A rental firm that hires out warehouse equipment needs a driverless pallet stacker. It carries pallets between store and production line, rides the goods lift with them and sets them down at height. Hirers' staff will knock it, overload it and run it flat, and one fitter must put it right on site.

It takes EN 13698-1 pallets, 1,200 x 800 x 144 mm, from their short side. The pockets are 100 mm high and run from 72.5 to 300 mm off the pallet's middle. Pallets stand 50 mm apart. Part of the route lies under a low mezzanine, where pallets go onto conveyors. Floors are indoor, dry and level.

The firm's docks charge at 24 V through two contacts on the truck's side, centred 240 mm above the floor. The truck must refuse an overload, and a load must come down without power.

The maker is a steel fabricator with a small machine shop. It has no stamping press and no foundry.

| Target | Value |
|---|---|
| Yearly volume | 150 |
| Rated load | 1,500 kg, centred 600 mm from the load face |
| Lift, top of forks | at least 2,400 mm |
| Lift under the mezzanine, truck below 2,200 mm | at least 1,200 mm |
| Full lift, loaded | within 30 s |
| Height, travelling | at most 2,200 mm |
| Width | at most 1,200 mm |
| Length with pallet | at most 2,700 mm |
| Turning radius | at most 2,000 mm |
| Mass, empty | at most 1,250 kg |
| Speed, loaded | at least 3.5 km/h |
| Running time per charge | 6 h |
| Anything lifted by hand in service | at most 25 kg |
| People in its path, standing or lying (200 mm high) | truck stops, driving either way |

# The design

**What the pallet leaves me**

The first question is what holds up 1,500 kg. A counterbalanced truck has no legs. The length limit leaves it about 1,500 mm of body, so its centre of mass sits some 0.7 m behind the front axle, with the load about 0.85 m ahead. It would need 1,500 x 0.85 / 0.7 = 1,820 kg just to balance, and I have 1,250. Legs outside the pallet would work, but not in 50 mm gaps. So the legs go into the pockets and the forks close over them.

That fixes the stack of heights. The forks are 90 mm high when lowered, under a 100 mm opening. They are 180 mm wide and 560 over their outer faces, which leaves 20 mm to the pocket's outer edge. Inside each runs a solid S355 bar, 100 x 60. The load centre falls 4 mm short of the load axle, so the rollers carry nearly the whole load. With the truck's share I take 9.2 kN a leg. One 80 mm roller, rated at 900 kg, would see 940, so each leg has two in a rocker that shares the load. The bar leaves the base plate 739 mm from the rocker's pin: 9,200 x 739 / 60,000 = 113 MPa.

Each fork has two 20 mm sides, 74 mm deep at the root, cut in one piece with their heels. At the end of the R40 heel corner, 14,715 x 600 / 4 / 18,250 = 121 MPa without the top plate's help. The corner itself will be higher; I estimate 150 MPa, to be tested. A tie across all four heels makes the inner sides take their share. A stop between the forks meets the pallet's middle block before its boards reach the heel corners.

**Rising without growing**

A single mast lifting 2,400 mm would be taller than that when lowered, so I need two stages. An ordinary two-stage mast starts to grow at once, which the mezzanine forbids. The carriage must first climb inside the inner mast. A direct ram for that would push its rod out above the mast. I use a short central ram of 650 mm stroke with two leaf chains over pulleys, and the carriage rises 1,300 mm. Two side rams then raise the inner mast another 1,300.

One pump feeds all three, so pressure sets the order. Allowing 140 kg for carriage and forks, the 70 mm central piston needs 2 x 1,640 x 9.81 / 3,848 = 8.4 MPa, or 84 bar. The two 32 mm plungers also lift the inner mast, about 200 kg, and need 1,840 x 9.81 / 1,608 = 11.2 MPa, or 112 bar. Empty, the order is the same. The pump works at 130 bar and relieves at 150. A side rod, taken as pinned over its whole 1,588 mm, buckles at about 38 kN against 12 kN at relief pressure. A 210 mm stop tube keeps its piston and gland apart at full lift.

The rails are rolled S460 channels, 120 x 50 x 15, nested side by side. The chains hold the carriage 745 mm behind the load's centre. Over a 337 mm roller spread that makes 14,715 x 745 / 337 / 2 = 16.3 kN a carriage roller. The side rams push 925 mm behind the load's centre, so the inner mast's rollers see more: 14,715 x 925 / 337 / 2 = 20.2 kN. Both sets are rated at 60.

Oil has to reach the central ram, which rides up with the inner mast. The left side rod is hollow and carries it, so no hose has to follow the lift. Each ram foot has a burst valve, and so has the union on that rod. The fork sensors' cable does have to move: it runs over a sheave beside the chain pulleys, and a spring reel under the mast's head takes up the second stage.

**One driven wheel**

Rollers in a pocket cannot swivel, so the truck has to turn about their axle. Two fixed driven wheels under the hood would drag the rollers sideways. One wheel steered through 90 degrees each way does not. It is 230 x 70 mm, on the centre line, with a sprung castor on each side. Two springs of 36 N/mm, compressed 15 mm and acting at 50 mm on a 75 mm arm, press each castor down with 720 N and leave about 5.4 kN on the drive tyre.

Rolling 2,600 kg at 2 % resistance takes 2,600 x 9.81 x 0.02 x 0.115 = 59 N m at the wheel. The motor and its gearbox give 5.2 x 29.8 x 0.93 = 144. For steering at a standstill, the worst case puts all the grip at the tyre's edge: 0.8 x 5,400 x 0.035 = 151 N m. The servo gives 1.27 x 250 x 0.85 = 270. A crossed roller bearing carries the wheel and leaves its middle open for the motor's shaft. The motor's cables hang in a free loop of about 0.7 m, which full lock twists by 130 degrees a metre.

**Making and mending it**

At 150 a year, with no stamping press, most of the structure is laser-cut plate, bent where needed and welded to sawn legs and mast rails. That asks for flat outlines, bend radii near the sheet's thickness and tabs where covers screw on. Ram feet, heads, glands and pistons are turned, as are pins and pulleys. The steering gears are hobbed. The hood is 3.7 mm ABS, vacuum-formed over one male tool, so its sides lean 3 degrees and its boss has 10 degrees of draft. Drive, power pack, bearings, controllers and sensors are bought.

The chassis is welded with the outer mast, the inner mast and carriage apart. Rockers and castors go in first, then the drive as one unit from above, then the electrics on their plate. The side rams follow, then the inner mast, complete with carriage and chains, lowered in from the top. Control box, lamps, hood, bumpers and batteries come last. The battery is two 12 V modules of 21 kg. With lid and mast screen off they lift out under the control box, with about 80 mm for the hands.

**Against the brief**

- **Load:** met by calculation for rams and roller ratings, and for forks and legs under static load, at 150 and 113 MPa against a yield of at least 335. Fatigue at their welds has to be worked out. The rail tracks have the least to spare, and are not yet shown to hold. I estimate contact pressures of 765 MPa under the carriage's rollers and 860 under the inner mast's at full lift. The truck lifts up to 110 % of its load, which makes 860 x √1.1 = 902. S355 is good for about 750 and would indent under steady full-load work. So the rails are S460, at a higher price: it still welds, and in step with its yield strength it bears 750 x 460 / 355 = 972 MPa. That is only 8 % above 902, with both figures estimated, so the tracks need a rolling test at 110 % load before release, and harder steel or wider rollers if they indent. The rollers at the outer mast's top can take the same push. At 62 mm they would make 860 x √(89.6 / 62) = 1,034 MPa, so they are 90 mm.
- **Lift:** met, 2,690 mm.
- **Lift under the mezzanine:** met, 1,390 mm. The carriage then tops out at 1,900 and the lidar at 1,985. The legs, 80 mm high, must run in beneath the conveyors; do the hirers' leave that room?
- **Lift time:** met by calculation, 12.5 + 10.5 = 23 s at 12 l/min.
- **Size:** met. Height is 1,985 mm, width 1,072 over the bumpers, and length 2,396 from the camera to the end of the pallet.
- **Turning radius:** met, 1,800 mm.
- **Mass:** met at 1,100 kg, to be weighed.
- **Speed:** met with the hood leading, 4.0 km/h at the motor's rated speed. Missed with the forks leading, where I hold it to 0.3 m/s, or 1.1 km/h. That limit can go only when the fork end is guarded.
- **Six hours:** to be tested. 24 V x 173 Ah allows an average of 690 W. Loaded driving takes 59 x 9.7 / 0.93 = 615 W at the motor's shaft, before losses, electronics and lifts. So I need the hirers' share of loaded running to work out whether the battery must grow.
- **Docks:** met, with contacts centred at 240 mm.
- **Hand lifting:** met for the battery modules, 21 kg each. The wheel gearbox alone weighs about 27 kg, so work on the drive needs a hoist.
- **One fitter on site:** not shown for the mast. A side ram comes out only upward, once the inner mast and carriage, about 340 kg, are lifted out. How one person does that has to be worked out.
- **Run flat:** open. The charging contactor closes only when the computer reports the truck docked, which it cannot do on a flat battery. The fitter can swap the modules, but the truck needs a way to wake at the dock.
- **Overload:** a pressure sensor ends the lift at 110 % of the rated load; to be set and tested with weights.
- **Lowering without power:** met, with the hood on. The valve has a manual knob on the right of the drive bay, and the hood's window is on the left, out of reach of it. So the hood has a 120 mm hatch on the right, just ahead of the frame post that stands beside the knob. Its soft lid pulls out by hand, and the knob lies about 180 mm in.
- **People:** missed in part. The scanner's window is 258 mm up and tilted down 5 degrees. Its beam drops below 200 mm only from 0.6 m ahead, so it misses someone lying closer or beside the truck. The obstacle camera below it also stops the truck, but I do not count it as protection for people. Nothing equal to the scanner faces the fork end. I hold the truck to 0.3 m/s with forks leading and in sharp turns, which lessens the risk but does not remove it. Safety scanners with level beams under 200 mm must cover every side, fork end included. How they see past mast and pallet has to be worked out, and the bumpers may have to move.

Two more limits come with this layout. With the rated load at full height I estimate that it tips sideways on a slope of about 5 %, so it creeps above 500 mm of lift. A knock could still topple it: the castors must meet their stops sooner, and each must bear there the 6.8 kN that both now share with the drive tyre, where today's are rated for 4.4. How much sooner, with the drive tyre still gripping over a sill, has to be worked out and proved on a tilt table. The small rollers, creeping and loaded, climb only about 2.5 mm by my estimate, so the goods lift must level flush. Both are to be tested. How flush do the hirers' lifts stop, and how wide are their sill gaps? Some may need a ramped plate.

The model that follows has neither the scanners for every side nor the changed castors yet. Both hold up its release.

design.py (build123d, millimetres) builds the pieces and their assembly, and ends with product, the parts list, where each made piece names the folder of its shop programs. Its other words: bodies: what moves as one, the first standing still; joins: how the copies of a body hold; joints: a tree, each at 0 in the pose drawn; stops: copies that meet at the end of a range; couples: gears, screws, belts and cables; rolls: how it runs on the floor; springs: their two ends; cables: drawn only; order: each copy with the way it comes from, and how far; show: about six seconds of the product at work; along: threaded on before the wire is fixed; carries: the load of its use; yearly: how many are made in a year; spec: the ratings, loads, sizes and flows of such a product; drives: what moves each axis; tools: tool points with their payload; unit: two parts of one bought reducer or screw. Part 1 of 7:

FILE: design.py
"""Driverless fork-over pallet stacker, 1500 kg, with a two-stage mast of full free lift.
x runs across, y from the hood's face toward the fork tips, z up from the floor."""

import functools
import itertools
import math
from typing import NamedTuple

from build123d import *


# ---- Body
NOSE_HALF, TAPER, CORNER_R = 405, 3, 90  # half width at the face; the sides open by TAPER degrees toward the mast
SKIRT_LOW, SKIRT_TOP, SKIRT_T, BODY_BACK = 35, 277, 8, 560
SKIRT_SCREWS, SKIRT_SIDE_SCREW = [(-115, 252), (305, 234), (305, 262)], (350, 261)
WELD_GAP = 0.15  # between a cut plate and the bent one round it
DECK_T, DECK_WELL = 12, 372
DECK_WAYS, WAY_D = [(-150, 45), (-290, 380), (180, 440)], 36  # cable holes
BULKHEAD_Y, BULKHEAD_T, BULKHEAD_TOP, BULKHEAD_SHOULDER = 522, 8, 790, 15  # its rear face; its corners are cut back under the hood's bevel
BAY_TOP, CHEEK_T, CHEEK_BACK = 808, 12, 880
WALL_Y, WALL_T = 745, 12  # rear face of the battery bay, 10 clear of the inner mast
BASE_LOW, BASE_T = 78, 15
BASE_TOP = BASE_LOW + BASE_T
BATTERY, BATTERY_X, BATTERY_Y, BATTERY_Z = (290, 164, 200), 148, 647, 450  # each of two modules, lifted out by hand under the control box
BATTERY_HOLES, POLE_AT, POLE_H = [(x, y) for x in (-133, 133) for y in (-70, 70)], (60, 40), 20
BAY_FLOOR_T, BAY_FLOOR_HALF, CHEEK_WAY, CHARGE_WAY_X = 8, 300, (610, 303), -340

# ---- Hood
HOOD_TOP, HOOD_T, HOOD_GAP, LEAN = 822, 3.7, 1, 3
HOOD_H = HOOD_TOP - SKIRT_TOP
HOOD_FACE_R, HOOD_BEVEL, HOOD_EDGE_R, HOOD_KNEE, HOOD_KNEE_R, HOOD_SLOPE = 9000, 42, 28, 340, 400, 8
TRAY_X, TRAY_W, TRAY_DEEP = -235, 140, 11
BOSS_Y, BOSS_TOP, BOSS_D, BOSS_DRAFT, HOOD_BLEND = 165, 836, 168, 10, 8
CAP_D, CAP_T, CAP_PCD = 154, 6, 110
WINDOW = (462, 168, 124, 290, 25)  # along the flank, up from the skirt, width, height, corner
WINDOW_BAR = (180, 14)  # up from the skirt, height
FINGER_SLOT = (505, 466, 56, 22, 11)
HATCH_AT, HATCH_D = (188, 243), 120  # along the right flank, up from the skirt: a hand's way to the lowering valve's knob
HOOD_SCREWS = [(545, 347), (385, 347), (297, 328), (281, 50), (545, 23)]  # along the flank, up from the skirt
HOOD_FRAME_T, SLEEVE_D, SLEEVE_FLANGE = 6, 8, 1
STAY_T, STAY_V = 6, 300  # up from the skirt
STOP_AT, HOOD_KEY_AT = (140, 388), (-117, 388)
REST_T, REST_X, REST_FRONT, REST_SCREWS = 4, (-170, 200), 412, [(-130, 770), (160, 770)]
HOOD_SOCKET_AT, HOOD_SOCKET, HOOD_SOCKET_HOLES, HOOD_PLUG_H = (-372, 432), (30, 30, 26), [(0, -21), (0, 21)], 55  # inside the left window
HOOD_CLIP_X, HOOD_CLIP_Y, HOOD_CLIP_OUT = (20, -220, -320), 380, 10
PANEL_HOLE = 22.3  # IEC 60947-5-1 mounting hole

# ---- Battery bay covers
COVER_T, COVER_FRONT, COVER_BACK = 3, 568, 756
PEDESTAL_OUT, PEDESTAL_IN, PEDESTAL_TOP, PEDESTAL_WING = 470, 316, 932, 668
PEDESTAL_SCREWS, PEDESTAL_SCREW_Z, PEDESTAL_WAY = (-424, -344), 914, (-352, 640)
PEDESTAL_BUFFER, PEDESTAL_SIDE_SCREW = (620, 916), (736, 834)
SUPPLY_AT, SUPPLY_HOLES = (-392, 595), [(-52, 0), (52, 0)]
SIDE_COVER_OUT = 440
TAB_T, TAB_H, TAB_PITCH, TAB_EDGE, TAB_Z = 6, 100, 68, 20, (750, 250)
LID_FRONT, LID_LIP = 562, 18
LID_SCREWS = [(-250, WALL_Y - WALL_T / 2), (250, WALL_Y - WALL_T / 2), (386, 600)]
CHARGE_Y, CHARGE_Z, CHARGE_PITCH = 665, 240, 130
MAST_SCREEN_T, MAST_SCREEN_HALF, SCREEN_POST, SCREEN_POST_X, SCREEN_SCREW_Z = 4, 320, (25, 6), 300, (850, 1090)

# ---- Bumpers and low sensors
BUMPER_D, BUMPER_WALL, BUMPER_Z, BUMPER_R, BUMPER_SPLAY = 40, 2.5, 155, 120, 4.5
BUMPER_START, BUMPER_CORNER, BUMPER_FRONT, BUMPER_END = 200, 455, -32, 745
BRACKET_T, BRACKET_W, BRACKET_H, BRACKET_PITCH, BRACKET_DROP = 8, 70, 60, 38, 38
BRACKET_X, BRACKET_Y, BRACKET_REACH = 255, 480, (48, 80)
GUARD_T, GUARD_HALF, GUARD_OUT, GUARD_R, GUARD_EAR, GUARD_LOW, GUARD_TOP = 4, 125, 140, 66, 185, 46, 212
GUARD_BOLTS = [(x, z) for x in (-160, 160) for z in (99, 192)]
SHELF_HALF, SHELF_Z, SHELF_OUT, VISOR_Z, VISOR_OUT, VISOR_R = 100, 154, 122, 318, 90, 70
SHELF_BOLTS = [(-78, 252), (78, 252)]
SCANNER_Y, SCANNER_WAY = -67, (0, 190)
SCANNER_TILT = 5  # its plane is under 200 high, a lying body by ISO 3691-4, from 0.6 m ahead, and meets the floor at 2.9 m
SCANNER_HOLES = [(x, y) for x in (-35, 35) for y in (-30, 30)]
CAMERA_Z, CAMERA_PITCH, STATUS_Z = 120, 70, 192
STATUS_HOLES = [(-11, 0), (11, 0)]
HORN_Y, HORN_Z, HORN_PITCH = 323, 214, 50

# ---- Running gear
STEER_Y, WHEELBASE, WHEEL_D, WHEEL_W = 250, 1384, 230, 70
WHEEL_PCD, WHEEL_WEB = 82, (10, 22)
DRIVE_PLATE_D, DRIVE_PLATE_T, DRIVE_PLATE_PCD, DRIVE_PLATE_BORE, SLEW_RECESS, DRIVE_BOLTS = 450, 20, 410, 244, 3, 8
SLEW_D, SLEW_OD, SLEW_B, SLEW_PITCH, SLEW_PCI, SLEW_PCO, SLEW_SINK, SLEW_BOLTS = 160, 295, 35, 227.5, 184, 270, 10.8, 12
SLEW_Z = SKIRT_TOP + DRIVE_PLATE_T - SLEW_RECESS
MODULE, RING_TEETH, PINION_TEETH, BACKLASH = 3, 90, 18, 0.15
RING_STEP, RING_W, RING_HUB, RING_BORE, PINION_W = 3, 25, 205, 130, 28
PINION_X = -MODULE * (RING_TEETH + PINION_TEETH) / 2
PINION_Z = SLEW_Z + SLEW_B + 2
STOOL_T, STOOL_HALF, STOOL_H, STOOL_PILOT, STOOL_PITCH = 6, 64, 67, 64, 68
STOOL_FOOT_T, STOOL_BOLTS, MESH_PLAY = 8, [(-160, y) for y in (-110, -84, 84, 110)], 2  # MESH_PLAY: each way, in the slots
STOOL_TOP = SKIRT_TOP + DRIVE_PLATE_T + STOOL_FOOT_T + STOOL_H
GEAR_GUARD_R, GEAR_GUARD_T, GEAR_GUARD_H, GEAR_GUARD_SWEEP, GEAR_GUARD_PCD, GUARD_FOOT_T = 152, 2, 64, 300, 336, 4
STOOL_BACK, STOOL_FRONT, TONGUE_HALF = -48, 14, 42  # from the pinion's axis
STEER_PLANETARY, HELICAL, BEVEL = 50, (17, 69), (6, 44)
LAYSHAFT_X = sum(HELICAL)  # module 2
MOTOR_Z = SLEW_Z + SLEW_B + RING_STEP + RING_W
MOTOR_D, MOTOR_L, MOTOR_FLANGE, SHAFT_D = 160, 200, 12, 20
BRAKE_OD, BRAKE_L, BRAKE_PCD, BRAKE_DISC, BRAKE_PLATE, ENCODER_PITCH = 128, 48.4, 112, 9, 7, 74
KEY_W, KEY_L, KEY_SHAFT, KEY_HUB = 6, 20, 3.5, 2.8  # DIN 6885 A in a 20 shaft
MOTOR_KEYS = (-63, MOTOR_L + 10)
BUNDLE_D, BUNDLE_R, BUNDLE_OUT, BUNDLE_CLAMP_W, BUNDLE_HOLES = 20, 60, 33, 24, [(-22, 0), (22, 0)]  # the steered motor's cables, their bends and their clamps
BUNDLE_AT, BUNDLE_Z, BUNDLE_RISER, BUNDLE_LOW, BUNDLE_TOP = (60, 532), 708, (150, 255), 458, 780  # on the controller plate, on the steering axis, and the loop between
MOTOR_BRACKET_T, MOTOR_BRACKET_HOLES = 3, [(-16, -53), (16, -53)]
CASTOR_X, CASTOR_Y, CASTOR_D, CASTOR_H, CASTOR_TRAIL, CASTOR_SEAT_T = 295, 170, 125, 165, 35, 10
CASTOR_PLATE, CASTOR_SHIM_T, CASTOR_SHIMS = (135, 110), 2, 2
CASTOR_HOLES = [(x, y) for x in (-52.5, 52.5) for y in (-40, 40)]  # EN 12532 plate, 105 x 80
CASTOR_ARM, CASTOR_SWING, CASTOR_STOP = 75, 3.8, 45  # pivot to axle; degrees each way, for 5 mm at the wheel; pivot to stop pin
# Two springs of 36 N/mm press each castor down with 720 N (560 to 880 over its travel), which leaves the drive tyre 5 kN or more.
SPRING_D, SPRING_WIRE, SPRING_COILS, SPRING_FREE, SPRING_FITTED, SPRING_AT = 30, 4.5, 7, 75, 60, (48, 10, -84)
LEG_W, LEG_H, LEG_END = 100, 60, 1530
LEG_CHEEK_T, LEG_CHEEK_Y, LEG_CHEEK_Z = 10, (1380, 1725), (14, 70)
ROLLER_D, ROLLER_W, TANDEM, AXLE_D = 80, 70, 110, 20
ROCKER_Y, ROCKER_T, ROCKER_R, ROCKER_CROWN, ROCKER_PLAY, ROCKER_BUSH_D = STEER_Y + WHEELBASE, 10, 22, 28, 0.3, 23
ROCKER_SHIM = 2  # on both faces of each cheek, picked from 0.3 to 3.5 to suit the rolled leg (100 +/- 1.5), the plates and their coat
ROCKER_STOP, ROCKER_SWING = (36, 8), 5.9  # degrees each way, for a step of 11 between the rollers
ROLLER_Y = [ROCKER_Y + s * TANDEM / 2 for s in (-1, 1)]
ROLLER_BEARING = (20, 47, 14)  # 6204

# ---- Mast
RAIL_DEEP, RAIL_FLANGE, RAIL_WALL, RAIL_FRONT, RAIL_TOP = 120, 50, 15, 775, 1850
RAIL_Y, RAIL_BACK = RAIL_FRONT + RAIL_DEEP / 2, RAIL_FRONT + RAIL_DEEP
OUTER_X, NEST = 380, 56  # back of the outer rail, and the step to the next member inward
INNER_X, SLED_X, SLED_Y = OUTER_X - NEST, OUTER_X - 2 * NEST, RAIL_BACK + 5
CHEEK_X, RAIL_SCREW = OUTER_X + CHEEK_T, (358, 1220)
TIE_T, TIE_Z, TIE_EAR, TIE_HOLE = 20, (1170, 1365), 36, 54
BAND_T, BAND_R = 10, 24
OUTER_BAND = (390, 650, 1540, 80)  # half width, front, underside, height
HEAD_BAND = (405, 620, 1800, 82)
FOOT_LOW, MAST_PLATE_T, STOP_T = BASE_TOP + 3, 20, 15
FOOT_TOP = FOOT_LOW + MAST_PLATE_T
INNER_TIE_H, INNER_TIE_Z = 100, (FOOT_TOP, 520)
STOP_SCREWS = [(s * (INNER_X - RAIL_WALL / 2), RAIL_Y + y) for s in (-1, 1) for y in (-40, 40)]
GUIDE_D, GUIDE_BORE, GUIDE_W, GUIDE_Z = 89.6, 35, 23, (165, 502)
STUB_PILOT, STUB_SHOULDER, GUIDE_SHIM = 25, 8, 1
TOP_ROLLER_D, TOP_ROLLER_W, TOP_STUD_D, TOP_STUD_L = 90, 35, 30, 63  # NUKR 90
TOP_LUG, TOP_ROLLER_Z = (35, 80, 100), 1795
TOP_ROLLER_Y = RAIL_BACK + 0.3 + TOP_ROLLER_D / 2
GUSSET_X, GUSSET_T, HEAD_GAP = 285, 15, 10
MAST_LIFT, FREE_LIFT, TRAVEL_STROKE = 1300, 1300, 80  # TRAVEL_STROKE: of the centre ram, while the truck drives
HEIGHT_AT, HEIGHT_PITCH, HEIGHT_WAY, HEIGHT_WAY_Z = (150, 830), 84, (125, 812), 62
SWITCH_X, SWITCH_PITCH, SWITCH_H = 280, 22, 30
HOSE_X, HOSE_D, MAST_LEAD_D, MAST_LEAD_X = -215, 14, 7, -135
HANGER_X, HANGER_LOW, HANGER_Y, HANGER_T = (-200, 15), 1665, 730, 8
CLAMP_OUT, CLAMP_SCREW, CLAMP_Z, HOSE_OUT, HOSE_SCREW = 15, 14, 1600, 21, 20
REEL_AT, REEL_D, REEL_CORE, REEL_W, REEL_FOOT, REEL_HOLES = (-125, 1732), 130, 105, 46, 8, [(0, -26), (0, 26)]
REEL_LINE = REEL_AT[0] + (REEL_CORE + MAST_LEAD_D) / 2
MAST_PLUG, MAST_PLUG_AT, MAST_PLUG_HOLES = (28, 56, 26), (-75, 1543), [(-20, 16), (20, 16)]


class Ram(NamedTuple):
    rod: float
    bore: float
    play: float  # of the piston in the tube
    head: float
    land: float  # length of the head's bore that centres the gland's pilot
    seal: float  # the floor of the seal's groove
    seal_h: float
    stroke: float
    stop: float  # length of the stop tube on its piston
    base: float  # height of its foot
    tip: float  # height of the rod's end
    plunger: bool  # sealed at the rod; else at the piston, with air above it


RAM_WALL, RAM_FOOT, RAM_REGISTER, RAM_PORT, RAM_GUIDE, RAM_NECK = 5, 60, 6, 40, 30, 10
RAM_RELIEF, RAM_THREAD_L, RAM_COLLAR, RAM_SEAL_Z, RAM_RING_Z, RAM_PITCH, ROD_THREAD = 8, 23, 30, 49, 10, 1.5, 20
GLAND_PILOT, HEAD_SOCKET, SPIGOT_D, SPIGOT_PLAY = 13, 10, 79, 0.04  # the gland in its land, the barrel in its head; the centre barrel's turned end
WIPER_GROOVE, WIPER_MOUTH, WIPER_W, WIPER_LAND, WIPER_H = 8, 5.5, 5, 2, 8  # ISO 6195 A housing: groove and mouth over the rod's diameter
SEAL_NECK_D, SEAL_NECK_L = 20.5, 1.3  # centres the rod end's bonded seal, bored 20.7
BONDED_T, SPOT_FACE_D, SPOT_FACE_DEEP, RAM_PAD_D = 1.5, 25, 3, 16
ROD_COLLAR_D, ROD_COLLAR_H, ROD_STUD_D, ROD_STUD_L, ROD_NUT_H = 44, 12, 30, 35, 12
SIDE_ROD_LEAD, CENTRE_ROD_LEAD, BARREL_LEAD = (2.5, 10), (4, 15), (6, 20)  # lead-ins for the seals, polished: length, degrees
SIDE_RAM = Ram(32, 40, 0.5, 62, 15, 42, 7, MAST_LIFT, 210, BASE_TOP, HEAD_BAND[2] - ROD_COLLAR_H - BONDED_T, True)
CENTRE_RAM = Ram(50, 70, 0.7, 95, 28, 60, 7, FREE_LIFT / 2, 0, FOOT_TOP, 1005, False)
PISTON_SEAL_Z, WEAR_Z, WEAR_W, WEAR_T, BREATHER_Z = 5, 17, 9.7, 1.5, 7  # on the centre piston, its seal and its guide strip
ROD_STRIP_Z, ROD_STRIP_PLAY, DRY_GLAND_PLAY = 64, 0.2, 0.8  # the centre rod runs dry, in a guide strip and clear of its gland's iron
SIDE_RAM_X, SIDE_RAM_Y, CENTRE_RAM_Y, SIDE_ROD_BORE = 347, 705, (RAIL_FRONT + SLED_Y) / 2, 18
CENTRE_PORT_TURN = 11  # degrees from the left toward the front, where its hose comes down
STOP_TUBE_D, STOP_TUBE_WALL = 38, 2.5
BLEED_D, BLEED_Z, BLEED_FACE_D, BLEED_FACE_DEEP, BLEED_RING_T = 5, 3.5, 12, 1, 1  # a screw in each side head, below the O-ring, lets the air out
BLEED_R = SIDE_RAM.head / 2 - BLEED_FACE_DEEP
GLAND_TIP_D, GLAND_TIP_L = 38.4, 4  # the side gland's coned tip opens the barrel to the bleed screw
CROSSHEAD, CROSSHEAD_SOCKET, SOCKET_LEAD, PULLEY_Z = (90, 80, 120), 30, 1, 1035
CROSSHEAD_LOW = CENTRE_RAM.tip - CROSSHEAD_SOCKET
PULLEY_TREAD, CHAIN_H = 80, 15  # ISO 4347, leaf chain BL534: a tread of at least five pitches of 15.875
PULLEY_R, PULLEY_W, PULLEY_SHAFT, SHEAVE_W, PLAY = (PULLEY_TREAD + CHAIN_H) / 2, 32, 30, 16, 0.3  # PULLEY_R: to the chain's pins
BUSH_L, BUSH_FLANGE, THRUST_D, THRUST_WASHER_T = 16, 2, 42, 2.5  # the bushes' flanges take side thrust to the crosshead and to a washer under each circlip
PULLEY_X = CROSSHEAD[0] / 2 + PLAY + BUSH_FLANGE
CHAIN_X = PULLEY_X + PULLEY_W / 2
SHEAVE_X = PULLEY_X + PULLEY_W + BUSH_FLANGE + PLAY
SHEAVE_LINE, BEHIND_RAM = -SHEAVE_X - SHEAVE_W / 2, CENTRE_RAM_Y - PULLEY_R
CLIP_X = (-(SHEAVE_X + SHEAVE_W + PLAY + THRUST_WASHER_T), SHEAVE_X + THRUST_WASHER_T)
HOOP_T, HOOP_PITCH = 3, 56
SADDLE_Z, SADDLE_HALF, SADDLE_PITCH, LUG_Z = INNER_TIE_Z[1] + INNER_TIE_H, 108, 124, 230
STRAP_T = 3

# ---- Carriage and forks
FORK_X, FORK_W, FORK_L, FORK_LOW, FORK_TOP = 190, 180, 1150, 28, 90  # EN 13698-1 pallet: pockets from 72.5 to 300 off its middle, 100 high; its far cross board begins at 1055
FORK_SKIN, FORK_SIDE_T, FORK_NOSE, FORK_NOSE_R, FORK_SLOT = 6, 20, 90, 70, 670
HEEL, HEEL_R, HEEL_TOP, FORK_ROOT, FORK_BELLY = 75, 40, 330, 380, (30, 200, 16)  # the sides are deepest here: from, to, underside
SLED_T, SLED_HALF, SLED_TOP = 15, 290, 600
FORK_HEEL = SLED_Y + SLED_T
LOAD_FACE, LOAD_CENTRE, PALLET_STOP_Z = HEEL + HEEL_R, 600, 43  # from the carriage plate: the pallet stops where the heels' corners run out
FORK_REACH = LOAD_FACE + FORK_L
FORK_TIP = FORK_HEEL + FORK_REACH
SLED_WEB_TOP = RAIL_TOP - FREE_LIFT
TIP_SENSOR_Z, PALLET_SENSOR = 55, (-170, 128)  # an EN 13698-1 pallet's boards lie from 100 to 144 on the floor and from 90 to 134 on the forks
SENSOR_BOX, SENSOR_BOX_AT, SENSOR_BOX_HOLES = (30, 50, 38), (-96, 303), [(0, -32), (0, 32)]
FORK_WAY, FORK_LEAD_Z = 54, 290  # the tip sensor's cable, from the fork's middle and through the carriage
CONDUIT_D, CONDUIT_WALL, CONDUIT_Y = 10, 1, (1040, 1950)
CONDUIT_X, CONDUIT_Z = FORK_X - FORK_W / 2 + FORK_SIDE_T + CONDUIT_D / 2, FORK_TOP - FORK_SKIN - CONDUIT_D / 2
WIRE_AT = (HEIGHT_AT[0], HEIGHT_AT[1] + 15)

# ---- Drive bay electrics
PANEL_T, PANEL_X, PANEL_Z = 12, (-380, 190), (330, 740)
PANEL_Y = BULKHEAD_Y - BULKHEAD_T - PANEL_T
PANEL_BOLTS = [(x, z) for x in (PANEL_X[0] + 20, PANEL_X[1] - 20) for z in (PANEL_Z[0] + 20, PANEL_Z[1] - 20)]
TRACTION_AT, SERVO_DRIVE_AT, CONTACTOR_AT, FUSE_AT, SERVO_FUSE_AT, PLUG_AT = (45, 660), (-170, 680), (-170, 530), (-170, 420), (-170, 592), (-335, 520)
CHARGE_FUSE_AT, CHARGE_CONTACTOR_AT, PLUG = (-170, 472), (-268, 480), (70, 184, 33)
TRACTION_HOLES = [(x, y) for x in (-95, 95) for y in (-60, 60)]
TRACTION_STUDS, SIGNAL_PLUG_X, VALVE_PLUG_X = [(x, -35) for x in range(-75, 76, 30)], -15, 60
SERVO_DRIVE_HOLES, CONTACTOR_HOLES, FUSE_HOLES, PLUG_HOLES = [(-63, 0), (63, 0)], [(-37, 0), (37, 0)], [(-56, 0), (56, 0)], [(0, -25), (0, -55)]
# A terminal strip has one way for each core: in its lower row a keyed plug for each cable, with so many poles; in its upper row the loom's plug and the bridges.
WAY_PITCH, STRIP_H, STRIP_D, STRIP_ROW, STRIP_PLUG_H, STRIP_FUSE_W, STRIP_RELAY_W = 3.5, 40, 45, 10, 16, 8, 22
BAY_PLUGS = {"feed": 2, "main contactor": 4, "charging contactor": 4, "battery": 6, "horn": 2, "return": 2, "scanner": 4, "brake": 2, "camera": 3, "status lamp": 2, "hood": 7,
             "traction": 6, "pressure": 4, "pump contactor": 2, "height": 5}
STRIP, STRIP_AT = (WAY_PITCH * sum(BAY_PLUGS.values()) + STRIP_FUSE_W + STRIP_RELAY_W, STRIP_H, STRIP_D), (66, 405)
PACK_AT, PACK_OUT, TANK_D, TANK_L = (290, 520), 74, 140, 425
PACK_SCREWS = [(s * 58, PACK_OUT + 34) for s in (-1, 1)], [(s * 58, PACK_OUT + z) for s in (-1, 1) for z in (-54, 54)]  # motor, tank
PACK_HOLES = [(x, y) for x in (-78, 78) for y in (-18, 18)]
HOSE_WAYS, BULKHEAD_NOTCH = [(345, 604), (319, 756), (CHARGE_WAY_X, CHEEK_WAY[1])], (-370, -185, 748)
GAUGE_PORT, GAUGE_L, VALVE_AT = (-66, 0, 105), 50, (-25, 0)
LOOM_CLAMP_AT = (-80, 545)

# ---- Control box
BOX_HALF, BOX_FRONT, BOX_BACK, BOX_LOW, BOX_H, BOX_T, BOX_LIP = 310, 494, 720, 1130, 294, 2, 42
BOX_TOP = BOX_LOW + BOX_H
FACE_SCREWS = [(x, z) for x in (-286, 286) for z in (1186, 1299, 1381)]
DISPLAY, DISPLAY_Z, SCREEN = (196, 90), 1231, (142, 48)
DISPLAY_HOLES = [(x, y) for x in (-91, 91) for y in (-38, 38)]
BUTTON_X, LAMP_Z, BUTTON_Z, SOCKET_AT = 140, 1266, 1197, (-220, 1202)
TURN_LAMP, BOX_KEY, AERIAL_X, AERIAL_Y, AERIAL_LEAN = (585, 1360), (595, 1232), 290, 545, 6
BOX_BOLTS = [(x, z + TIE_T / 2) for x in (-245, 245) for z in TIE_Z]
BOX_WAY, BAR_WAYS, GROMMET_HOLE = (-255, 615), [(-60, 530), (60, 530)], 35
MAST_WAYS = [(s * MAST_LEAD_X, OUTER_BAND[1] + BAND_T + CLAMP_OUT) for s in (1, -1)]
RACK_T, RACK_HALF = 5, 262
RACK_Y = BOX_BACK - BOX_T - RACK_T
COMPUTER_AT, CONVERTER_AT, SAFETY_AT, RADIO_AT, BOARD_AT = (-115, 1330), (-200, 1228), (55, 1340), (170, 1350), (168, 1210)
COMPUTER, CONVERTER, SAFETY, RADIO = (190, 120, 60), (90, 60, 35), (90, 100, 90), (80, 80, 30)
BOX_PLUGS = {"converter in": 2, "converter out": 2, "service supply": 2, "mode key": 2, "run lamp": 2, "mast": 5, "computer": 9, "lidar": 2, "safety": 18, "stop relays": 2, "mast switch": 3,
             "power lamp": 2, "radio": 2, "pump contactor": 2, "horn": 2, "board": 2}
BOX_STRIP, BOX_STRIP_AT = (WAY_PITCH * sum(BOX_PLUGS.values()) + STRIP_FUSE_W, STRIP_H, STRIP_D), (-20, 1200)
BOARD, BOARD_STANDOFF = (130, 84, 1.6), 10
BOARD_OUTPUTS, BOARD_SUPPLY, BOARD_LIFT_SUPPLY, BOARD_INPUTS = [(x, 34) for x in range(-45, 46, 15)], (-42, -34), (-58, 0), (15, -34)
BOARD_HOLES = [(x, y) for x in (-60, 60) for y in (-37, 37)]

# ---- Lamp bar and lidar post
BAR_HALF, BAR_Y, BAR_Z, BAR_H, BAR_W, TUBE_WALL = 300, 500, 1580, 70, 40, 3
BAR_FRONT, BAR_TOP = BAR_Y - BAR_W / 2, BAR_Z + BAR_H / 2
ARM_X, ARM_H, PAD_T, PAD_PITCH = 200, 60, 10, 76
POST, POST_Y, POST_LOW, POST_TOP, POST_SCREWS, POST_WAY = 60, 370, 1492, 1825, (1514, 1566), 1592
POST_SLEEVE_D, POST_SLEEVE_WALL, POST_WAY_D = 14, 2.5, 22
LEVEL_R, LEVEL_Z, LEVEL_T, LIDAR_PCD = 72, 1866, 6, 76
BEACON_X, SPOT_X, LAMP_PITCH, LAMP_PLATE_T = 135, 268, 68, 5
SIGN, SIGN_AT = (110, 74, 1.5), (176, 1557)
WING_X, WING_Z, WING_SCREWS, WING_TILT, WING_T, NOSE_LAMP_Y = 400, 1598, (252, 282), 50, 8, 315

# ---- Standard parts
SOCKET_PLAY = 0.06  # of a bored seat on a bought ring or rod
PITCH = {3: 0.5, 4: 0.7, 5: 0.8, 6: 1, 8: 1.25, 10: 1.5, 12: 1.75}
CLEAR = {3: 3.4, 4: 4.5, 5: 5.5, 6: 6.6, 8: 9, 10: 11, 12: 13.5}
CAP_HEAD = {3: (5.5, 2.5), 4: (7, 3), 5: (8.5, 4), 6: (10, 5), 8: (13, 6), 10: (16, 8)}  # ISO 4762: head, key
BUTTON_HEAD = {3: (5.7, 2), 4: (7.6, 2.5), 5: (9.5, 3), 6: (10.5, 4), 8: (14, 5)}  # ISO 7380: head, key
HEXAGON = {8: (13, 5.3, 6.8), 10: (16, 6.4, 8.4), 12: (18, 7.5, 10.8)}  # ISO 4017 and 4032: flats, head, nut
CLINCH_HOLE = 6.4  # for an M5 clinch nut
CIRCLIP = {20: (19, 1.2, 2.6, 4), 30: (28.6, 1.5, 3.5, 5), 35: (33, 1.5, 3.9, 5.6)}  # DIN 471: groove, thickness, back, lug

UP, DOWN, FRONT, BACK, LEFT, RIGHT = (0, 0, 1), (0, 0, -1), (0, -1, 0), (0, 1, 0), (-1, 0, 0), (1, 0, 0)
SIDES, CUT, ON_BASE = (-1, 1), Mode.SUBTRACT, (Align.CENTER, Align.CENTER, Align.MIN)


# ======== Drawing aids
def sin(degrees):
    return math.sin(math.radians(degrees))


def cos(degrees):
    return math.cos(math.radians(degrees))


def tan(degrees):
    return math.tan(math.radians(degrees))


def ring(d, count, first=0.0, centre=(0, 0)):
    """Places on a pitch circle."""
    return [(centre[0] + d / 2 * cos(first + 360 * k / count), centre[1] + d / 2 * sin(first + 360 * k / count)) for k in range(count)]


def shifted(places, by):
    return [(u + by[0], v + by[1]) for u, v in places]


def at(x=0.0, y=0.0, z=0.0, way=UP):
    """A place whose z axis points that way; where that is level, its y axis points up."""
    across = Vector(UP).cross(Vector(way))
    return Location(Plane((x, y, z), x_dir=across if across.length > 1e-6 else RIGHT, z_dir=way))


def block(x0, x1, y0, y1, z0, z1, mode=Mode.ADD):
    with Locations(((x0 + x1) / 2, (y0 + y1) / 2, (z0 + z1) / 2)):
        Box(abs(x1 - x0), abs(y1 - y0), abs(z1 - z0), mode=mode)


def disc(d, z0, z1, places=((0, 0),), mode=Mode.ADD):
    with Locations(*[(x, y, (z0 + z1) / 2) for x, y in places]):
        Cylinder(d / 2, abs(z1 - z0), mode=mode)


def peg(d, start, way, length, mode=Mode.ADD):
    with Locations(at(*start, way)):
        Cylinder(d / 2, length, align=ON_BASE, mode=mode)


def field(u0, u1, v0, v1, r=0.0, mode=Mode.ADD):
    with Locations(((u0 + u1) / 2, (v0 + v1) / 2)):
        RectangleRounded(abs(u1 - u0), abs(v1 - v0), r, mode=mode) if r else Rectangle(abs(u1 - u0), abs(v1 - v0), mode=mode)


def holes(d, places):
    with Locations(*places):
        Circle(d / 2, mode=CUT)


def outline(corners, plane=Plane.XY):
    """A closed outline; a corner (u, v, r) is rounded."""
    with BuildSketch(plane) as sketch:
        with BuildLine():
            Polyline(*[c[:2] for c in corners], close=True)
        make_face()
        for u, v, r in (c for c in corners if len(c) > 2 and c[2]):
            fillet(sketch.vertices().sort_by_distance((u, v, 0))[0], r)
    return sketch.sketch


def both_sides(half):
    """One half of an outline, followed by its mirror image."""
    return [*half, *[(-c[0], *c[1:]) for c in reversed(half)]]


def folded(line, t):
    """Section of a bent sheet that lies to the left of the line; a corner (u, v, r) has the inside radius r."""
    ways = [(Vector(*b[:2]) - Vector(*a[:2])).normalized() for a, b in zip(line, line[1:])]
    near, far = [], []
    for corner, a, b in zip(line, [ways[0], *ways], [*ways, ways[-1]]):
        p = Vector(*corner[:2]) + Vector(UP).cross(a + b) * (t / (1 + a.dot(b)))
        r = corner[2] if len(corner) > 2 else 0
        left = a.cross(b).Z > 0
        near.append((*corner[:2], r and r + t * left))
        far.append((p.X, p.Y, r and r + t * (not left)))
    return outline(near + far[::-1])


def turned(outside, inside=None):
    """Half section of a round piece from its outside and inside lines, each (r, z) with z rising."""
    return outline([*outside, *reversed(inside or [(0, outside[0][1]), (0, outside[-1][1])])], Plane.XZ)


def barrel(d, z0, z1, edge=0.5):
    """The outside line of a chamfered round; with a negative edge, that of a bore."""
    return [(d / 2 - edge, z0), (d / 2, z0 + abs(edge)), (d / 2, z1 - abs(edge)), (d / 2 - edge, z1)]


def groove(d, root, z0, z1):
    return [(d / 2, z0), (root / 2, z0), (root / 2, z1), (d / 2, z1)]


class Bore(NamedTuple):
    """A hole from the drilling jig; one with a thread is tapped to thread_depth."""
    start: tuple
    way: tuple
    d: float
    depth: float
    thread: float = 0
    thread_depth: float = 0


def tapped(start, way, d, depth, pitch=None):
    pitch = pitch or PITCH[d]
    return Bore(start, way, round(d - pitch, 1), depth + 3 * pitch, d, depth)


def drill(bores):
    for b in bores:
        point = b.d / 2 / tan(59)
        line = [(b.thread / 2, 0), (b.thread / 2, b.thread_depth), (b.d / 2, b.thread_depth)] if b.thread else [(b.d / 2, 0)]
        add(at(*b.start, b.way) * Solid.revolve(outline([(0, 0), *line, (b.d / 2, b.depth), (0, b.depth + point)], Plane.XZ).face(), 360, Axis.Z), mode=CUT)


def prism(flats, z0, z1, corners=6):
    with BuildSketch(Plane.XY.offset(z0)) as sketch:
        RegularPolygon(flats / 2, corners, major_radius=False)
    return Solid.extrude(sketch.face().moved(Pos(0, 0, z0)), (0, 0, z1 - z0))


def creases(part):
    """The edges at which two faces meet at an angle."""
    normals = {}
    for face in part.faces():
        for edge in face.edges():
            normals.setdefault(edge, []).append(face.normal_at(edge @ 0.5))
    return [edge for edge, pair in normals.items() if pair[0].get_angle(pair[-1]) > 10]


def gear_outline(teeth):
    """Involute teeth of 20 degrees, one of them on the x axis, with the roots that a hob leaves."""
    pitch_r, nose = MODULE * teeth / 2, 0.3 * MODULE
    base, tip, sunk = pitch_r * cos(20), pitch_r + MODULE, 1.25 * MODULE - nose
    involute = lambda r: math.sqrt(max(r * r - base * base, 0)) / base - math.acos(min(base / r, 1))
    half = lambda r: (math.pi * MODULE / 2 - BACKLASH) / (2 * pitch_r) + involute(pitch_r) - involute(r)
    land = (math.pi * MODULE / 2 + BACKLASH) / 2 - 1.25 * MODULE * tan(20) - nose * tan(35)

    def root(slope):
        u, v = sunk * tan(slope) + nose * sin(slope), pitch_r - sunk - nose * cos(slope)
        return math.hypot(u, v), math.pi / teeth - math.atan2(u, v) + (sunk * tan(slope) - land) / pitch_r

    side = [root(slope) for slope in (0, 25, 48, 62, 70)]
    side += [(r, half(r)) for r in (0.6 * side[-1][0] + 0.4 * tip, tip)]
    edges = []
    for k in range(teeth):
        point = lambda r, a, k=k: Vector(r * math.cos(a + 2 * math.pi * k / teeth), r * math.sin(a + 2 * math.pi * k / teeth))
        rise, fall = [point(r, -a) for r, a in side], [point(r, a) for r, a in side[::-1]]
        edges += [*[Edge.make_three_point_arc(*run[i:i + 3]) for run in (rise, fall) for i in (0, 2, 4)],
                  Edge.make_line(rise[-1], fall[0]), Edge.make_line(fall[-1], point(side[0][0], 2 * math.pi / teeth - side[0][1]))]
    return Face(Wire(edges))


def keyseat(z):
    """Cuts a key's seat into the +x side of an upright shaft."""
    with BuildSketch() as slot:
        SlotOverall(KEY_L, KEY_W, rotation=90)
    add(at(SHAFT_D / 2 - KEY_SHAFT, 0, z, RIGHT) * Solid.extrude(slot.face(), (0, 0, KEY_W)), mode=CUT)


def keyed_bore(z0, z1):
    disc(SHAFT_D, z0, z1, mode=CUT)
    block(0, SHAFT_D / 2 + KEY_HUB, -KEY_W / 2, KEY_W / 2, z0, z1, CUT)


def flank(side):
    """The plane of the hood's side, seen from the top of the skirt; its x runs back, its z points to the right."""
    return Plane((side * NOSE_HALF, 0, 0), x_dir=(side * tan(TAPER), 1, 0), z_dir=(1, -side * tan(TAPER), side * tan(LEAN)))


def on_flank(side, u, v, out=0.0):
    """A place on the hood's side, facing out."""
    return at(*(flank(side).from_local_coords((u, v, side * out)) + Vector(0, 0, SKIRT_TOP)), flank(side).z_dir * side)


def skirt_way(side):
    return (side * cos(TAPER), -sin(TAPER), 0)


def on_skirt(side, y, z, out=0.0):
    """A place on the skirt's side, facing out."""
    return at(side * (NOSE_HALF + y * tan(TAPER)), y, z, skirt_way(side)) * Pos(0, 0, out)


# ======== Chassis
BRACKET_Z = BUMPER_Z - BUMPER_D / 2
BRACKET_SCREWS = [(s * BRACKET_PITCH / 2, -BRACKET_DROP) for s in SIDES]
FRONT_BRACKETS = [at(s * BRACKET_X, 0, BRACKET_Z, FRONT) for s in SIDES]
SIDE_BRACKETS = [on_skirt(s, BRACKET_Y, BRACKET_Z) for s in SIDES]
HORN_PLACE = on_skirt(-1, HORN_Y, HORN_Z)
SKIRT_SCREW_PLACES = [*[at(x, 0, z, FRONT) for x, z in SKIRT_SCREWS], on_skirt(-1, *SKIRT_SIDE_SCREW)]
HORN_SCREWS = [HORN_PLACE * Pos(0, s * HORN_PITCH / 2) for s in SIDES]


def make_skirt():
    end = NOSE_HALF + BODY_BACK * tan(TAPER)
    with BuildPart() as skirt:
        extrude(Pos(0, 0, SKIRT_LOW) * folded(both_sides([(-end, BODY_BACK), (-NOSE_HALF, 0, CORNER_R - SKIRT_T)]), SKIRT_T), SKIRT_TOP - SKIRT_LOW, dir=UP)
        seats = [(8, at(x, 0, z, FRONT)) for x, z in GUARD_BOLTS + SHELF_BOLTS] + [(30, at(0, 0, z, FRONT)) for z in (SCANNER_WAY[1], CAMERA_Z)]
        seats += [(8, place * Pos(*p)) for place in FRONT_BRACKETS + SIDE_BRACKETS for p in BRACKET_SCREWS] + [(CLEAR[6], place) for place in HORN_SCREWS]
        seats += [(6, place) for place in SKIRT_SCREW_PLACES]
        for d, place in seats:
            with Locations(place):
                Cylinder(d / 2, 3 * SKIRT_T, mode=CUT)
    return skirt.part


def inside_skirt(y):
    return NOSE_HALF + y * tan(TAPER) - (SKIRT_T + WELD_GAP) / cos(TAPER)


def make_deck():
    inset = SKIRT_T + WELD_GAP
    back, ear = BULKHEAD_Y - BULKHEAD_T, CHEEK_X + WELD_GAP
    with BuildPart() as deck:
        with BuildSketch():
            add(outline(both_sides([(inside_skirt(inset), inset, CORNER_R - inset), (inside_skirt(BODY_BACK - 2), BODY_BACK - 2), (ear, BODY_BACK - 2), (ear, back)])))
            holes(DECK_WELL, [(0, STEER_Y)])
            holes(12, ring(DRIVE_PLATE_PCD, DRIVE_BOLTS, 180 / DRIVE_BOLTS, (0, STEER_Y)))
            holes(WAY_D, DECK_WAYS)
            holes(4, shifted(HOOD_SOCKET_HOLES, HOOD_SOCKET_AT))
            field(PACK_AT[0] - TANK_D / 2 - 5, PACK_AT[0] + TANK_D / 2 + 5, back - PACK_OUT - TANK_D / 2 - 5, back + 100, 50, CUT)  # for the oil tank
        extrude(amount=DECK_T)
    return deck.part


def make_skirt_tie():  # joins the skirt's lower edge to the cheek, so that the skirt carries the deck
    ends = (BULKHEAD_Y, BODY_BACK - 2)
    with BuildPart() as tie:
        extrude(outline([*[(inside_skirt(y), y) for y in ends], *[(CHEEK_X, y) for y in ends[::-1]]]), DECK_T, dir=UP)
    return tie.part


def make_bulkhead():
    low = BASE_LOW - LEG_H / 2
    with BuildPart() as wall:
        with BuildSketch():
            add(outline(both_sides([(CHEEK_X, low, 4), (CHEEK_X, BULKHEAD_TOP - BULKHEAD_SHOULDER), (CHEEK_X - BULKHEAD_SHOULDER, BULKHEAD_TOP)])))
            field(*BULKHEAD_NOTCH, BULKHEAD_TOP + 20, 12, CUT)
            holes(WAY_D, HOSE_WAYS)
            holes(16, [(HEIGHT_WAY[0], HEIGHT_WAY_Z)])
            holes(8, PANEL_BOLTS + REST_SCREWS + shifted(PACK_HOLES, PACK_AT))
        extrude(amount=BULKHEAD_T)
    return wall.part


def make_cheek():
    step = BULKHEAD_TOP - BULKHEAD_SHOULDER
    with BuildPart() as cheek:
        with BuildSketch():
            add(outline([(BULKHEAD_Y, SKIRT_LOW), (CHEEK_BACK, SKIRT_LOW, 10), (CHEEK_BACK, BAY_TOP - 130, 40), (RAIL_FRONT + 15, BAY_TOP, 20), (COVER_FRONT, BAY_TOP), (COVER_FRONT, step, 6), (BULKHEAD_Y, step)]))
            holes(50, [CHEEK_WAY])  # way for the charging leads
        extrude(amount=CHEEK_T)
        drill(CHEEK_BORES)
    return cheek.part


CHEEK_BORES = [tapped((LID_SCREWS[2][1], BAY_TOP, CHEEK_T / 2), FRONT, 6, 12)]
WALL_BORES = [tapped((x, BAY_TOP, WALL_T / 2), FRONT, 6, 12) for x, _ in LID_SCREWS[:2]]


def make_rear_wall():
    with BuildPart() as wall:
        with BuildSketch():
            field(-OUTER_X, OUTER_X, BASE_TOP, BAY_TOP)
            for s in SIDES:
                field(s * 40, s * 270, 230, 680, 40, CUT)
        extrude(amount=WALL_T)
        drill(WALL_BORES)
    return wall.part


HEIGHT_HOLES = [(s * HEIGHT_PITCH / 2, 0) for s in SIDES]


def make_base_plate():
    with BuildPart() as base:
        with BuildSketch():
            field(-OUTER_X, OUTER_X, BULKHEAD_Y, RAIL_BACK)
            field(-130, 130, BULKHEAD_Y + 45, WALL_Y - 55, 30, CUT)
            holes(CLEAR[10], [(s * SIDE_RAM_X, SIDE_RAM_Y) for s in SIDES])
            holes(26, [(0, CENTRE_RAM_Y)])
            holes(16, [HEIGHT_WAY])
            holes(5, shifted(HEIGHT_HOLES, HEIGHT_AT))
        extrude(amount=BASE_T)
    return base.part


def make_bay_floor():
    with BuildPart() as floor:
        with BuildSketch():
            field(-BAY_FLOOR_HALF, BAY_FLOOR_HALF, BULKHEAD_Y, WALL_Y - WALL_T)
            holes(8, [p for s in SIDES for p in shifted(BATTERY_HOLES, (s * BATTERY_X, BATTERY_Y))])
        extrude(amount=BAY_FLOOR_T)
    return floor.part


def make_leg():
    with BuildPart() as leg:
        block(-LEG_W / 2, LEG_W / 2, -LEG_H / 2, LEG_H / 2, 0, LEG_END - BULKHEAD_Y)
    return leg.part


def make_leg_cheek():
    (y0, y1), (low, top) = LEG_CHEEK_Y, LEG_CHEEK_Z
    with BuildPart() as cheek:
        with BuildSketch():
            add(outline([(y0, low + 12), (LEG_END, low), (y1, low, 24), (y1, top, 24), (y0, top)]))
            holes(AXLE_D, [(ROCKER_Y, ROLLER_D / 2)])
        extrude(amount=LEG_CHEEK_T)
    return cheek.part


def make_rocker_stop():  # joins a leg's cheeks over the rocker
    with BuildPart() as bar:
        Box(LEG_W + LEG_CHEEK_T, *ROCKER_STOP, align=ON_BASE)
    return bar.part


def make_castor_seat():
    t, high = CASTOR_SEAT_T, SKIRT_TOP - DECK_T - CASTOR_H - CASTOR_SHIMS * CASTOR_SHIM_T
    with BuildPart() as seat:
        extrude(Plane.XZ * folded(both_sides([(-92, high), (-92, 0, 16)]), t), 56, both=True)
        disc(10, 0, t, CASTOR_HOLES, CUT)
    return seat.part


def make_castor_shim():  # taken out as the drive tyre wears, to keep the castor in the middle of its travel
    with BuildPart() as shim:
        with BuildSketch():
            RectangleRounded(*CASTOR_PLATE, 12)
            holes(CLEAR[10], CASTOR_HOLES)
        extrude(amount=CASTOR_SHIM_T)
    return shim.part


def make_hood_frame():
    low = 0.6
    with BuildPart() as frame:
        with BuildSketch():
            add(outline([(262, low), (316, low), (316, 300, 20), (385, 322, 20), (531, 322, 10), (531, low), (558, low), (558, 366, 10), (262, 366, 30)]))
            holes(6, HOOD_SCREWS)
        extrude(amount=HOOD_FRAME_T)
    return frame.part


def make_frame_stay():  # from the cheek to the hood frame's top
    ends, inset = (530, 556), HOOD_T + HOOD_FRAME_T + 0.05
    with BuildPart() as stay:
        extrude(outline([*[(NOSE_HALF + y * tan(TAPER) - (STAY_V + STAY_T) * tan(LEAN) - inset, y) for y in ends], *[(CHEEK_X, y) for y in ends[::-1]]]), STAY_T, dir=UP)
    return stay.part


def make_hood_rest():  # set up against the hood, it takes a blow on the stop button
    back, top = BULKHEAD_Y - BULKHEAD_T, HOOD_TOP - HOOD_T - 0.3
    with BuildPart() as rest:
        extrude(Plane.YZ.offset(REST_X[0]) * folded([(back, REST_SCREWS[0][1] - 20), (back, top, REST_T), (REST_FRONT, top)], REST_T), REST_X[1] - REST_X[0], dir=RIGHT)
        with BuildSketch(Plane.XZ.offset(-back)):
            with Locations(*REST_SCREWS):
                SlotOverall(15, CLEAR[8], rotation=90)
        extrude(amount=REST_T, mode=CUT)
    return rest.part


def cover_tab(out):
    with BuildPart() as tab:
        with BuildSketch():
            reach = out - CHEEK_X
            add(outline([(0, -TAB_H / 2), (reach - 8, -TAB_H / 2, 4), (reach - 8, TAB_H / 2, 4), (0, TAB_H / 2)]))
            holes(6, [(reach - TAB_EDGE, s * TAB_PITCH / 2) for s in SIDES])
        extrude(amount=TAB_T)
    return tab.part


def make_pedestal_tab():
    return cover_tab(PEDESTAL_OUT)


def make_cover_tab():
    return cover_tab(SIDE_COVER_OUT)


# ======== Load rollers
STACK_HALF, ROCKER_HALF = LEG_W / 2 + LEG_CHEEK_T + ROCKER_SHIM, LEG_W / 2 - ROCKER_SHIM - ROCKER_PLAY
PIN_GRIP = 2 * STACK_HALF + 0.2
ROCKER_PIN = [(13, -3), (13.5, -2.5), (13.5, 0), (AXLE_D / 2 - 0.015, 0), *groove(AXLE_D - 0.03, CIRCLIP[20][0], PIN_GRIP, PIN_GRIP + 1.3), (AXLE_D / 2 - 0.015, PIN_GRIP + 3), (AXLE_D / 2 - 0.8, PIN_GRIP + 3.8)]
AXLE = barrel(AXLE_D - 0.03, 0, 2 * ROCKER_HALF, 0.8)
ROCKER_BORES = [tapped((s * TANDEM / 2, -ROCKER_R, ROCKER_T / 2), BACK, 6, ROCKER_R - AXLE_D / 2 + 1) for s in SIDES]
SPACER_D, SPACER_BORE = 27, 20.3
INNER_SPACER_L, OUTER_SPACER_L = ROLLER_W - 2 * ROLLER_BEARING[2], ROCKER_HALF - ROCKER_T - ROLLER_W / 2


def make_rocker_plate():
    """A pair of them rocks on the leg's pin, so that both rollers carry alike."""
    end = TANDEM / 2 + ROCKER_R
    with BuildPart() as plate:
        with BuildSketch():
            add(outline(both_sides([(end, -ROCKER_R, 14), (end, ROCKER_R - 2, 14), (ROCKER_STOP[0] / 2 + 6, ROCKER_CROWN)])))
            holes(ROCKER_BUSH_D, [(0, 0)])
            holes(AXLE_D, [(s * TANDEM / 2, 0) for s in SIDES])
        extrude(amount=ROCKER_T)
        drill(ROCKER_BORES)
    return plate.part

def make_rocker_pin():
    with BuildPart() as pin:
        revolve(turned(ROCKER_PIN), Axis.Z)
    return pin.part


def make_roller_axle():
    with BuildPart() as axle:
        revolve(turned(AXLE), Axis.Z)
    return axle.part


def spacer_lines(length):
    return barrel(SPACER_D, 0, length, 0.3), barrel(SPACER_BORE, 0, length, -0.3)


def make_inner_spacer():
    with BuildPart() as spacer:
        revolve(turned(*spacer_lines(INNER_SPACER_L)), Axis.Z)
    return spacer.part


def make_outer_spacer():
    with BuildPart() as spacer:
        revolve(turned(*spacer_lines(OUTER_SPACER_L)), Axis.Z)
    return spacer.part


# ======== Steering
PLATE_BOLTS, SLEW_OUTER_BOLTS, SLEW_INNER_BOLTS = ring(DRIVE_PLATE_PCD, DRIVE_BOLTS, 180 / DRIVE_BOLTS), ring(SLEW_PCO, SLEW_BOLTS), ring(SLEW_PCI, SLEW_BOLTS, 180 / SLEW_BOLTS)
GUARD_FEET = ring(GEAR_GUARD_PCD, 3)
PLATE_TOOLING = ring(DRIVE_PLATE_PCD, 4, 45)  # holds it on the mill
STOOL_HOLES = [(s * STOOL_PITCH / 2, t * STOOL_PITCH / 2) for s in SIDES for t in SIDES]
RING_TOP, RING_R = RING_STEP + RING_W, MODULE * (RING_TEETH + 2) / 2
RING_OUTSIDE = [(SLEW_D / 2 - 1, -6), (SLEW_D / 2 - 0.02, -5), (SLEW_D / 2 - 0.02, 0), (RING_HUB / 2, 0), (RING_HUB / 2, RING_STEP), *barrel(2 * RING_R, RING_STEP, RING_TOP, 1)]
RING_INSIDE = barrel(RING_BORE, -6, RING_TOP, -1)
KEYWAY = (SHAFT_D / 2 + KEY_HUB, KEY_W, 0.5)  # from the axis, wide, corner
PINION_OUTSIDE, PINION_INSIDE = barrel(MODULE * (PINION_TEETH + 2), 0, PINION_W, 1), barrel(SHAFT_D, 0, PINION_W, -0.5)


def make_drive_plate():
    with BuildPart() as plate:
        with BuildSketch():
            Circle(DRIVE_PLATE_D / 2)
            Circle(DRIVE_PLATE_BORE / 2, mode=CUT)
            holes(CLEAR[12], PLATE_BOLTS)
            holes(10, SLEW_OUTER_BOLTS + STOOL_BOLTS)
            holes(CLEAR[6], PLATE_TOOLING)
            holes(6, GUARD_FEET)
        extrude(amount=DRIVE_PLATE_T)
        disc(SLEW_OD + SOCKET_PLAY, DRIVE_PLATE_T - SLEW_RECESS, DRIVE_PLATE_T, mode=CUT)
    return plate.part


def make_steering_stool():
    t = STOOL_T
    with BuildPart() as stool:
        extrude(Plane.YZ.offset(STOOL_BACK) * folded(both_sides([(STOOL_HALF, -STOOL_H), (STOOL_HALF, 0, 8)]), t), STOOL_FRONT - STOOL_BACK, dir=RIGHT)
        extrude(outline([(STOOL_FRONT, -TONGUE_HALF), (46, -TONGUE_HALF, 6), (46, TONGUE_HALF, 6), (STOOL_FRONT, TONGUE_HALF)]), t, dir=DOWN)  # tongue over the ring gear
        with BuildSketch():
            Circle(STOOL_PILOT / 2)
            field(0, 37, -10, 10, 6)  # lets one screw of the slewing bearing through
        extrude(amount=-t, mode=CUT)
        disc(6, -t, 0, STOOL_HOLES, CUT)
    return stool.part


def make_stool_foot():
    """Its slots set the gears' backlash."""
    (x, y), back, front = STOOL_BOLTS[-1], PINION_X + STOOL_BACK - 4, PINION_X + STOOL_FRONT + 2
    with BuildPart() as foot:
        with BuildSketch():
            half = [(front, y + 14, 6), (x - 14, y + 14, 6), (x - 14, STOOL_HALF, 4), (back, STOOL_HALF)]
            add(outline([*half, *[(c[0], -c[1], *c[2:]) for c in reversed(half)]]))
            Circle(GEAR_GUARD_R + GEAR_GUARD_T + 2 * MESH_PLAY, mode=CUT)
            with Locations(*STOOL_BOLTS):
                SlotCenterToCenter(2 * MESH_PLAY, CLEAR[10], mode=CUT)
        extrude(amount=STOOL_FOOT_T)
    return foot.part


def make_stool_wall():
    """Shuts the pinion in; its hole takes a grease nozzle."""
    half, top = STOOL_HALF - STOOL_T - WELD_GAP, -STOOL_T - WELD_GAP
    with BuildPart() as wall:
        with BuildSketch():
            add(outline(both_sides([(half, -STOOL_H), (half, top, 8)])))
            holes(8, [(0, PINION_Z + PINION_W / 2 - STOOL_TOP)])
        extrude(amount=GUARD_FOOT_T)
    return wall.part


def make_motor_bracket():
    """Stands on the brake, and holds the motor's cables on the steering axis."""
    t, high = MOTOR_BRACKET_T, BUNDLE_Z - MOTOR_Z - MOTOR_L - BRAKE_L
    with BuildPart() as bracket:
        extrude(Plane.YZ * folded([(MOTOR_BRACKET_HOLES[0][1] - 9, 0), (-BUNDLE_OUT, 0, t), (-BUNDLE_OUT, high + BUNDLE_CLAMP_W / 2)], t), BUNDLE_HOLES[1][0] + 9, both=True)
        disc(CLEAR[5], 0, t, MOTOR_BRACKET_HOLES, CUT)
        for x, _ in BUNDLE_HOLES:
            peg(CLINCH_HOLE, (x, -BUNDLE_OUT, high), FRONT, t, CUT)
    return bracket.part


def make_gear_guard():
    """A band round the ring gear, open toward the stool; its ends are left straight by the rolls."""
    radii, end, tail = (GEAR_GUARD_R, GEAR_GUARD_R + GEAR_GUARD_T), GEAR_GUARD_SWEEP, 15
    with BuildPart() as band:
        with BuildSketch():
            with BuildLine():
                arcs = [CenterArc((0, 0), r, 0, end) for r in radii]
                for u, way in ((0, -tail), (1, tail)):
                    Polyline(arcs[0] @ u, *[arc @ u + (arc % u) * way for arc in arcs], arcs[1] @ u)
            make_face()
        extrude(amount=GEAR_GUARD_H)
    return band.part


def make_gear_lid():
    with BuildPart() as lid:
        with BuildSketch():
            Circle(GEAR_GUARD_R + GEAR_GUARD_T)
            Circle(114, mode=CUT)  # lifts off over the motor
            field(0, -200, -TONGUE_HALF - 3, TONGUE_HALF + 3, mode=CUT)
            field(PINION_X + STOOL_FRONT + 2, -200, -100, 100, mode=CUT)
        extrude(amount=GEAR_GUARD_T)
    return lid.part


def make_guard_foot():
    with BuildPart() as foot:
        with BuildSketch():
            field(GEAR_GUARD_R - 10, GEAR_GUARD_PCD / 2 + 12, -14, 14, 5)
            Circle(GEAR_GUARD_R + GEAR_GUARD_T + WELD_GAP, mode=CUT)
            holes(CLEAR[6], GUARD_FEET[:1])
        extrude(amount=GUARD_FOOT_T)
    return foot.part


def make_ring_gear():
    with BuildPart() as gear:
        revolve(turned(RING_OUTSIDE, RING_INSIDE), Axis.Z)
        extrude(Pos(0, 0, -10) * gear_outline(RING_TEETH), 50, dir=UP, mode=Mode.INTERSECT)
        disc(CLEAR[10], 0, RING_TOP, SLEW_INNER_BOLTS, CUT)
    return gear.part
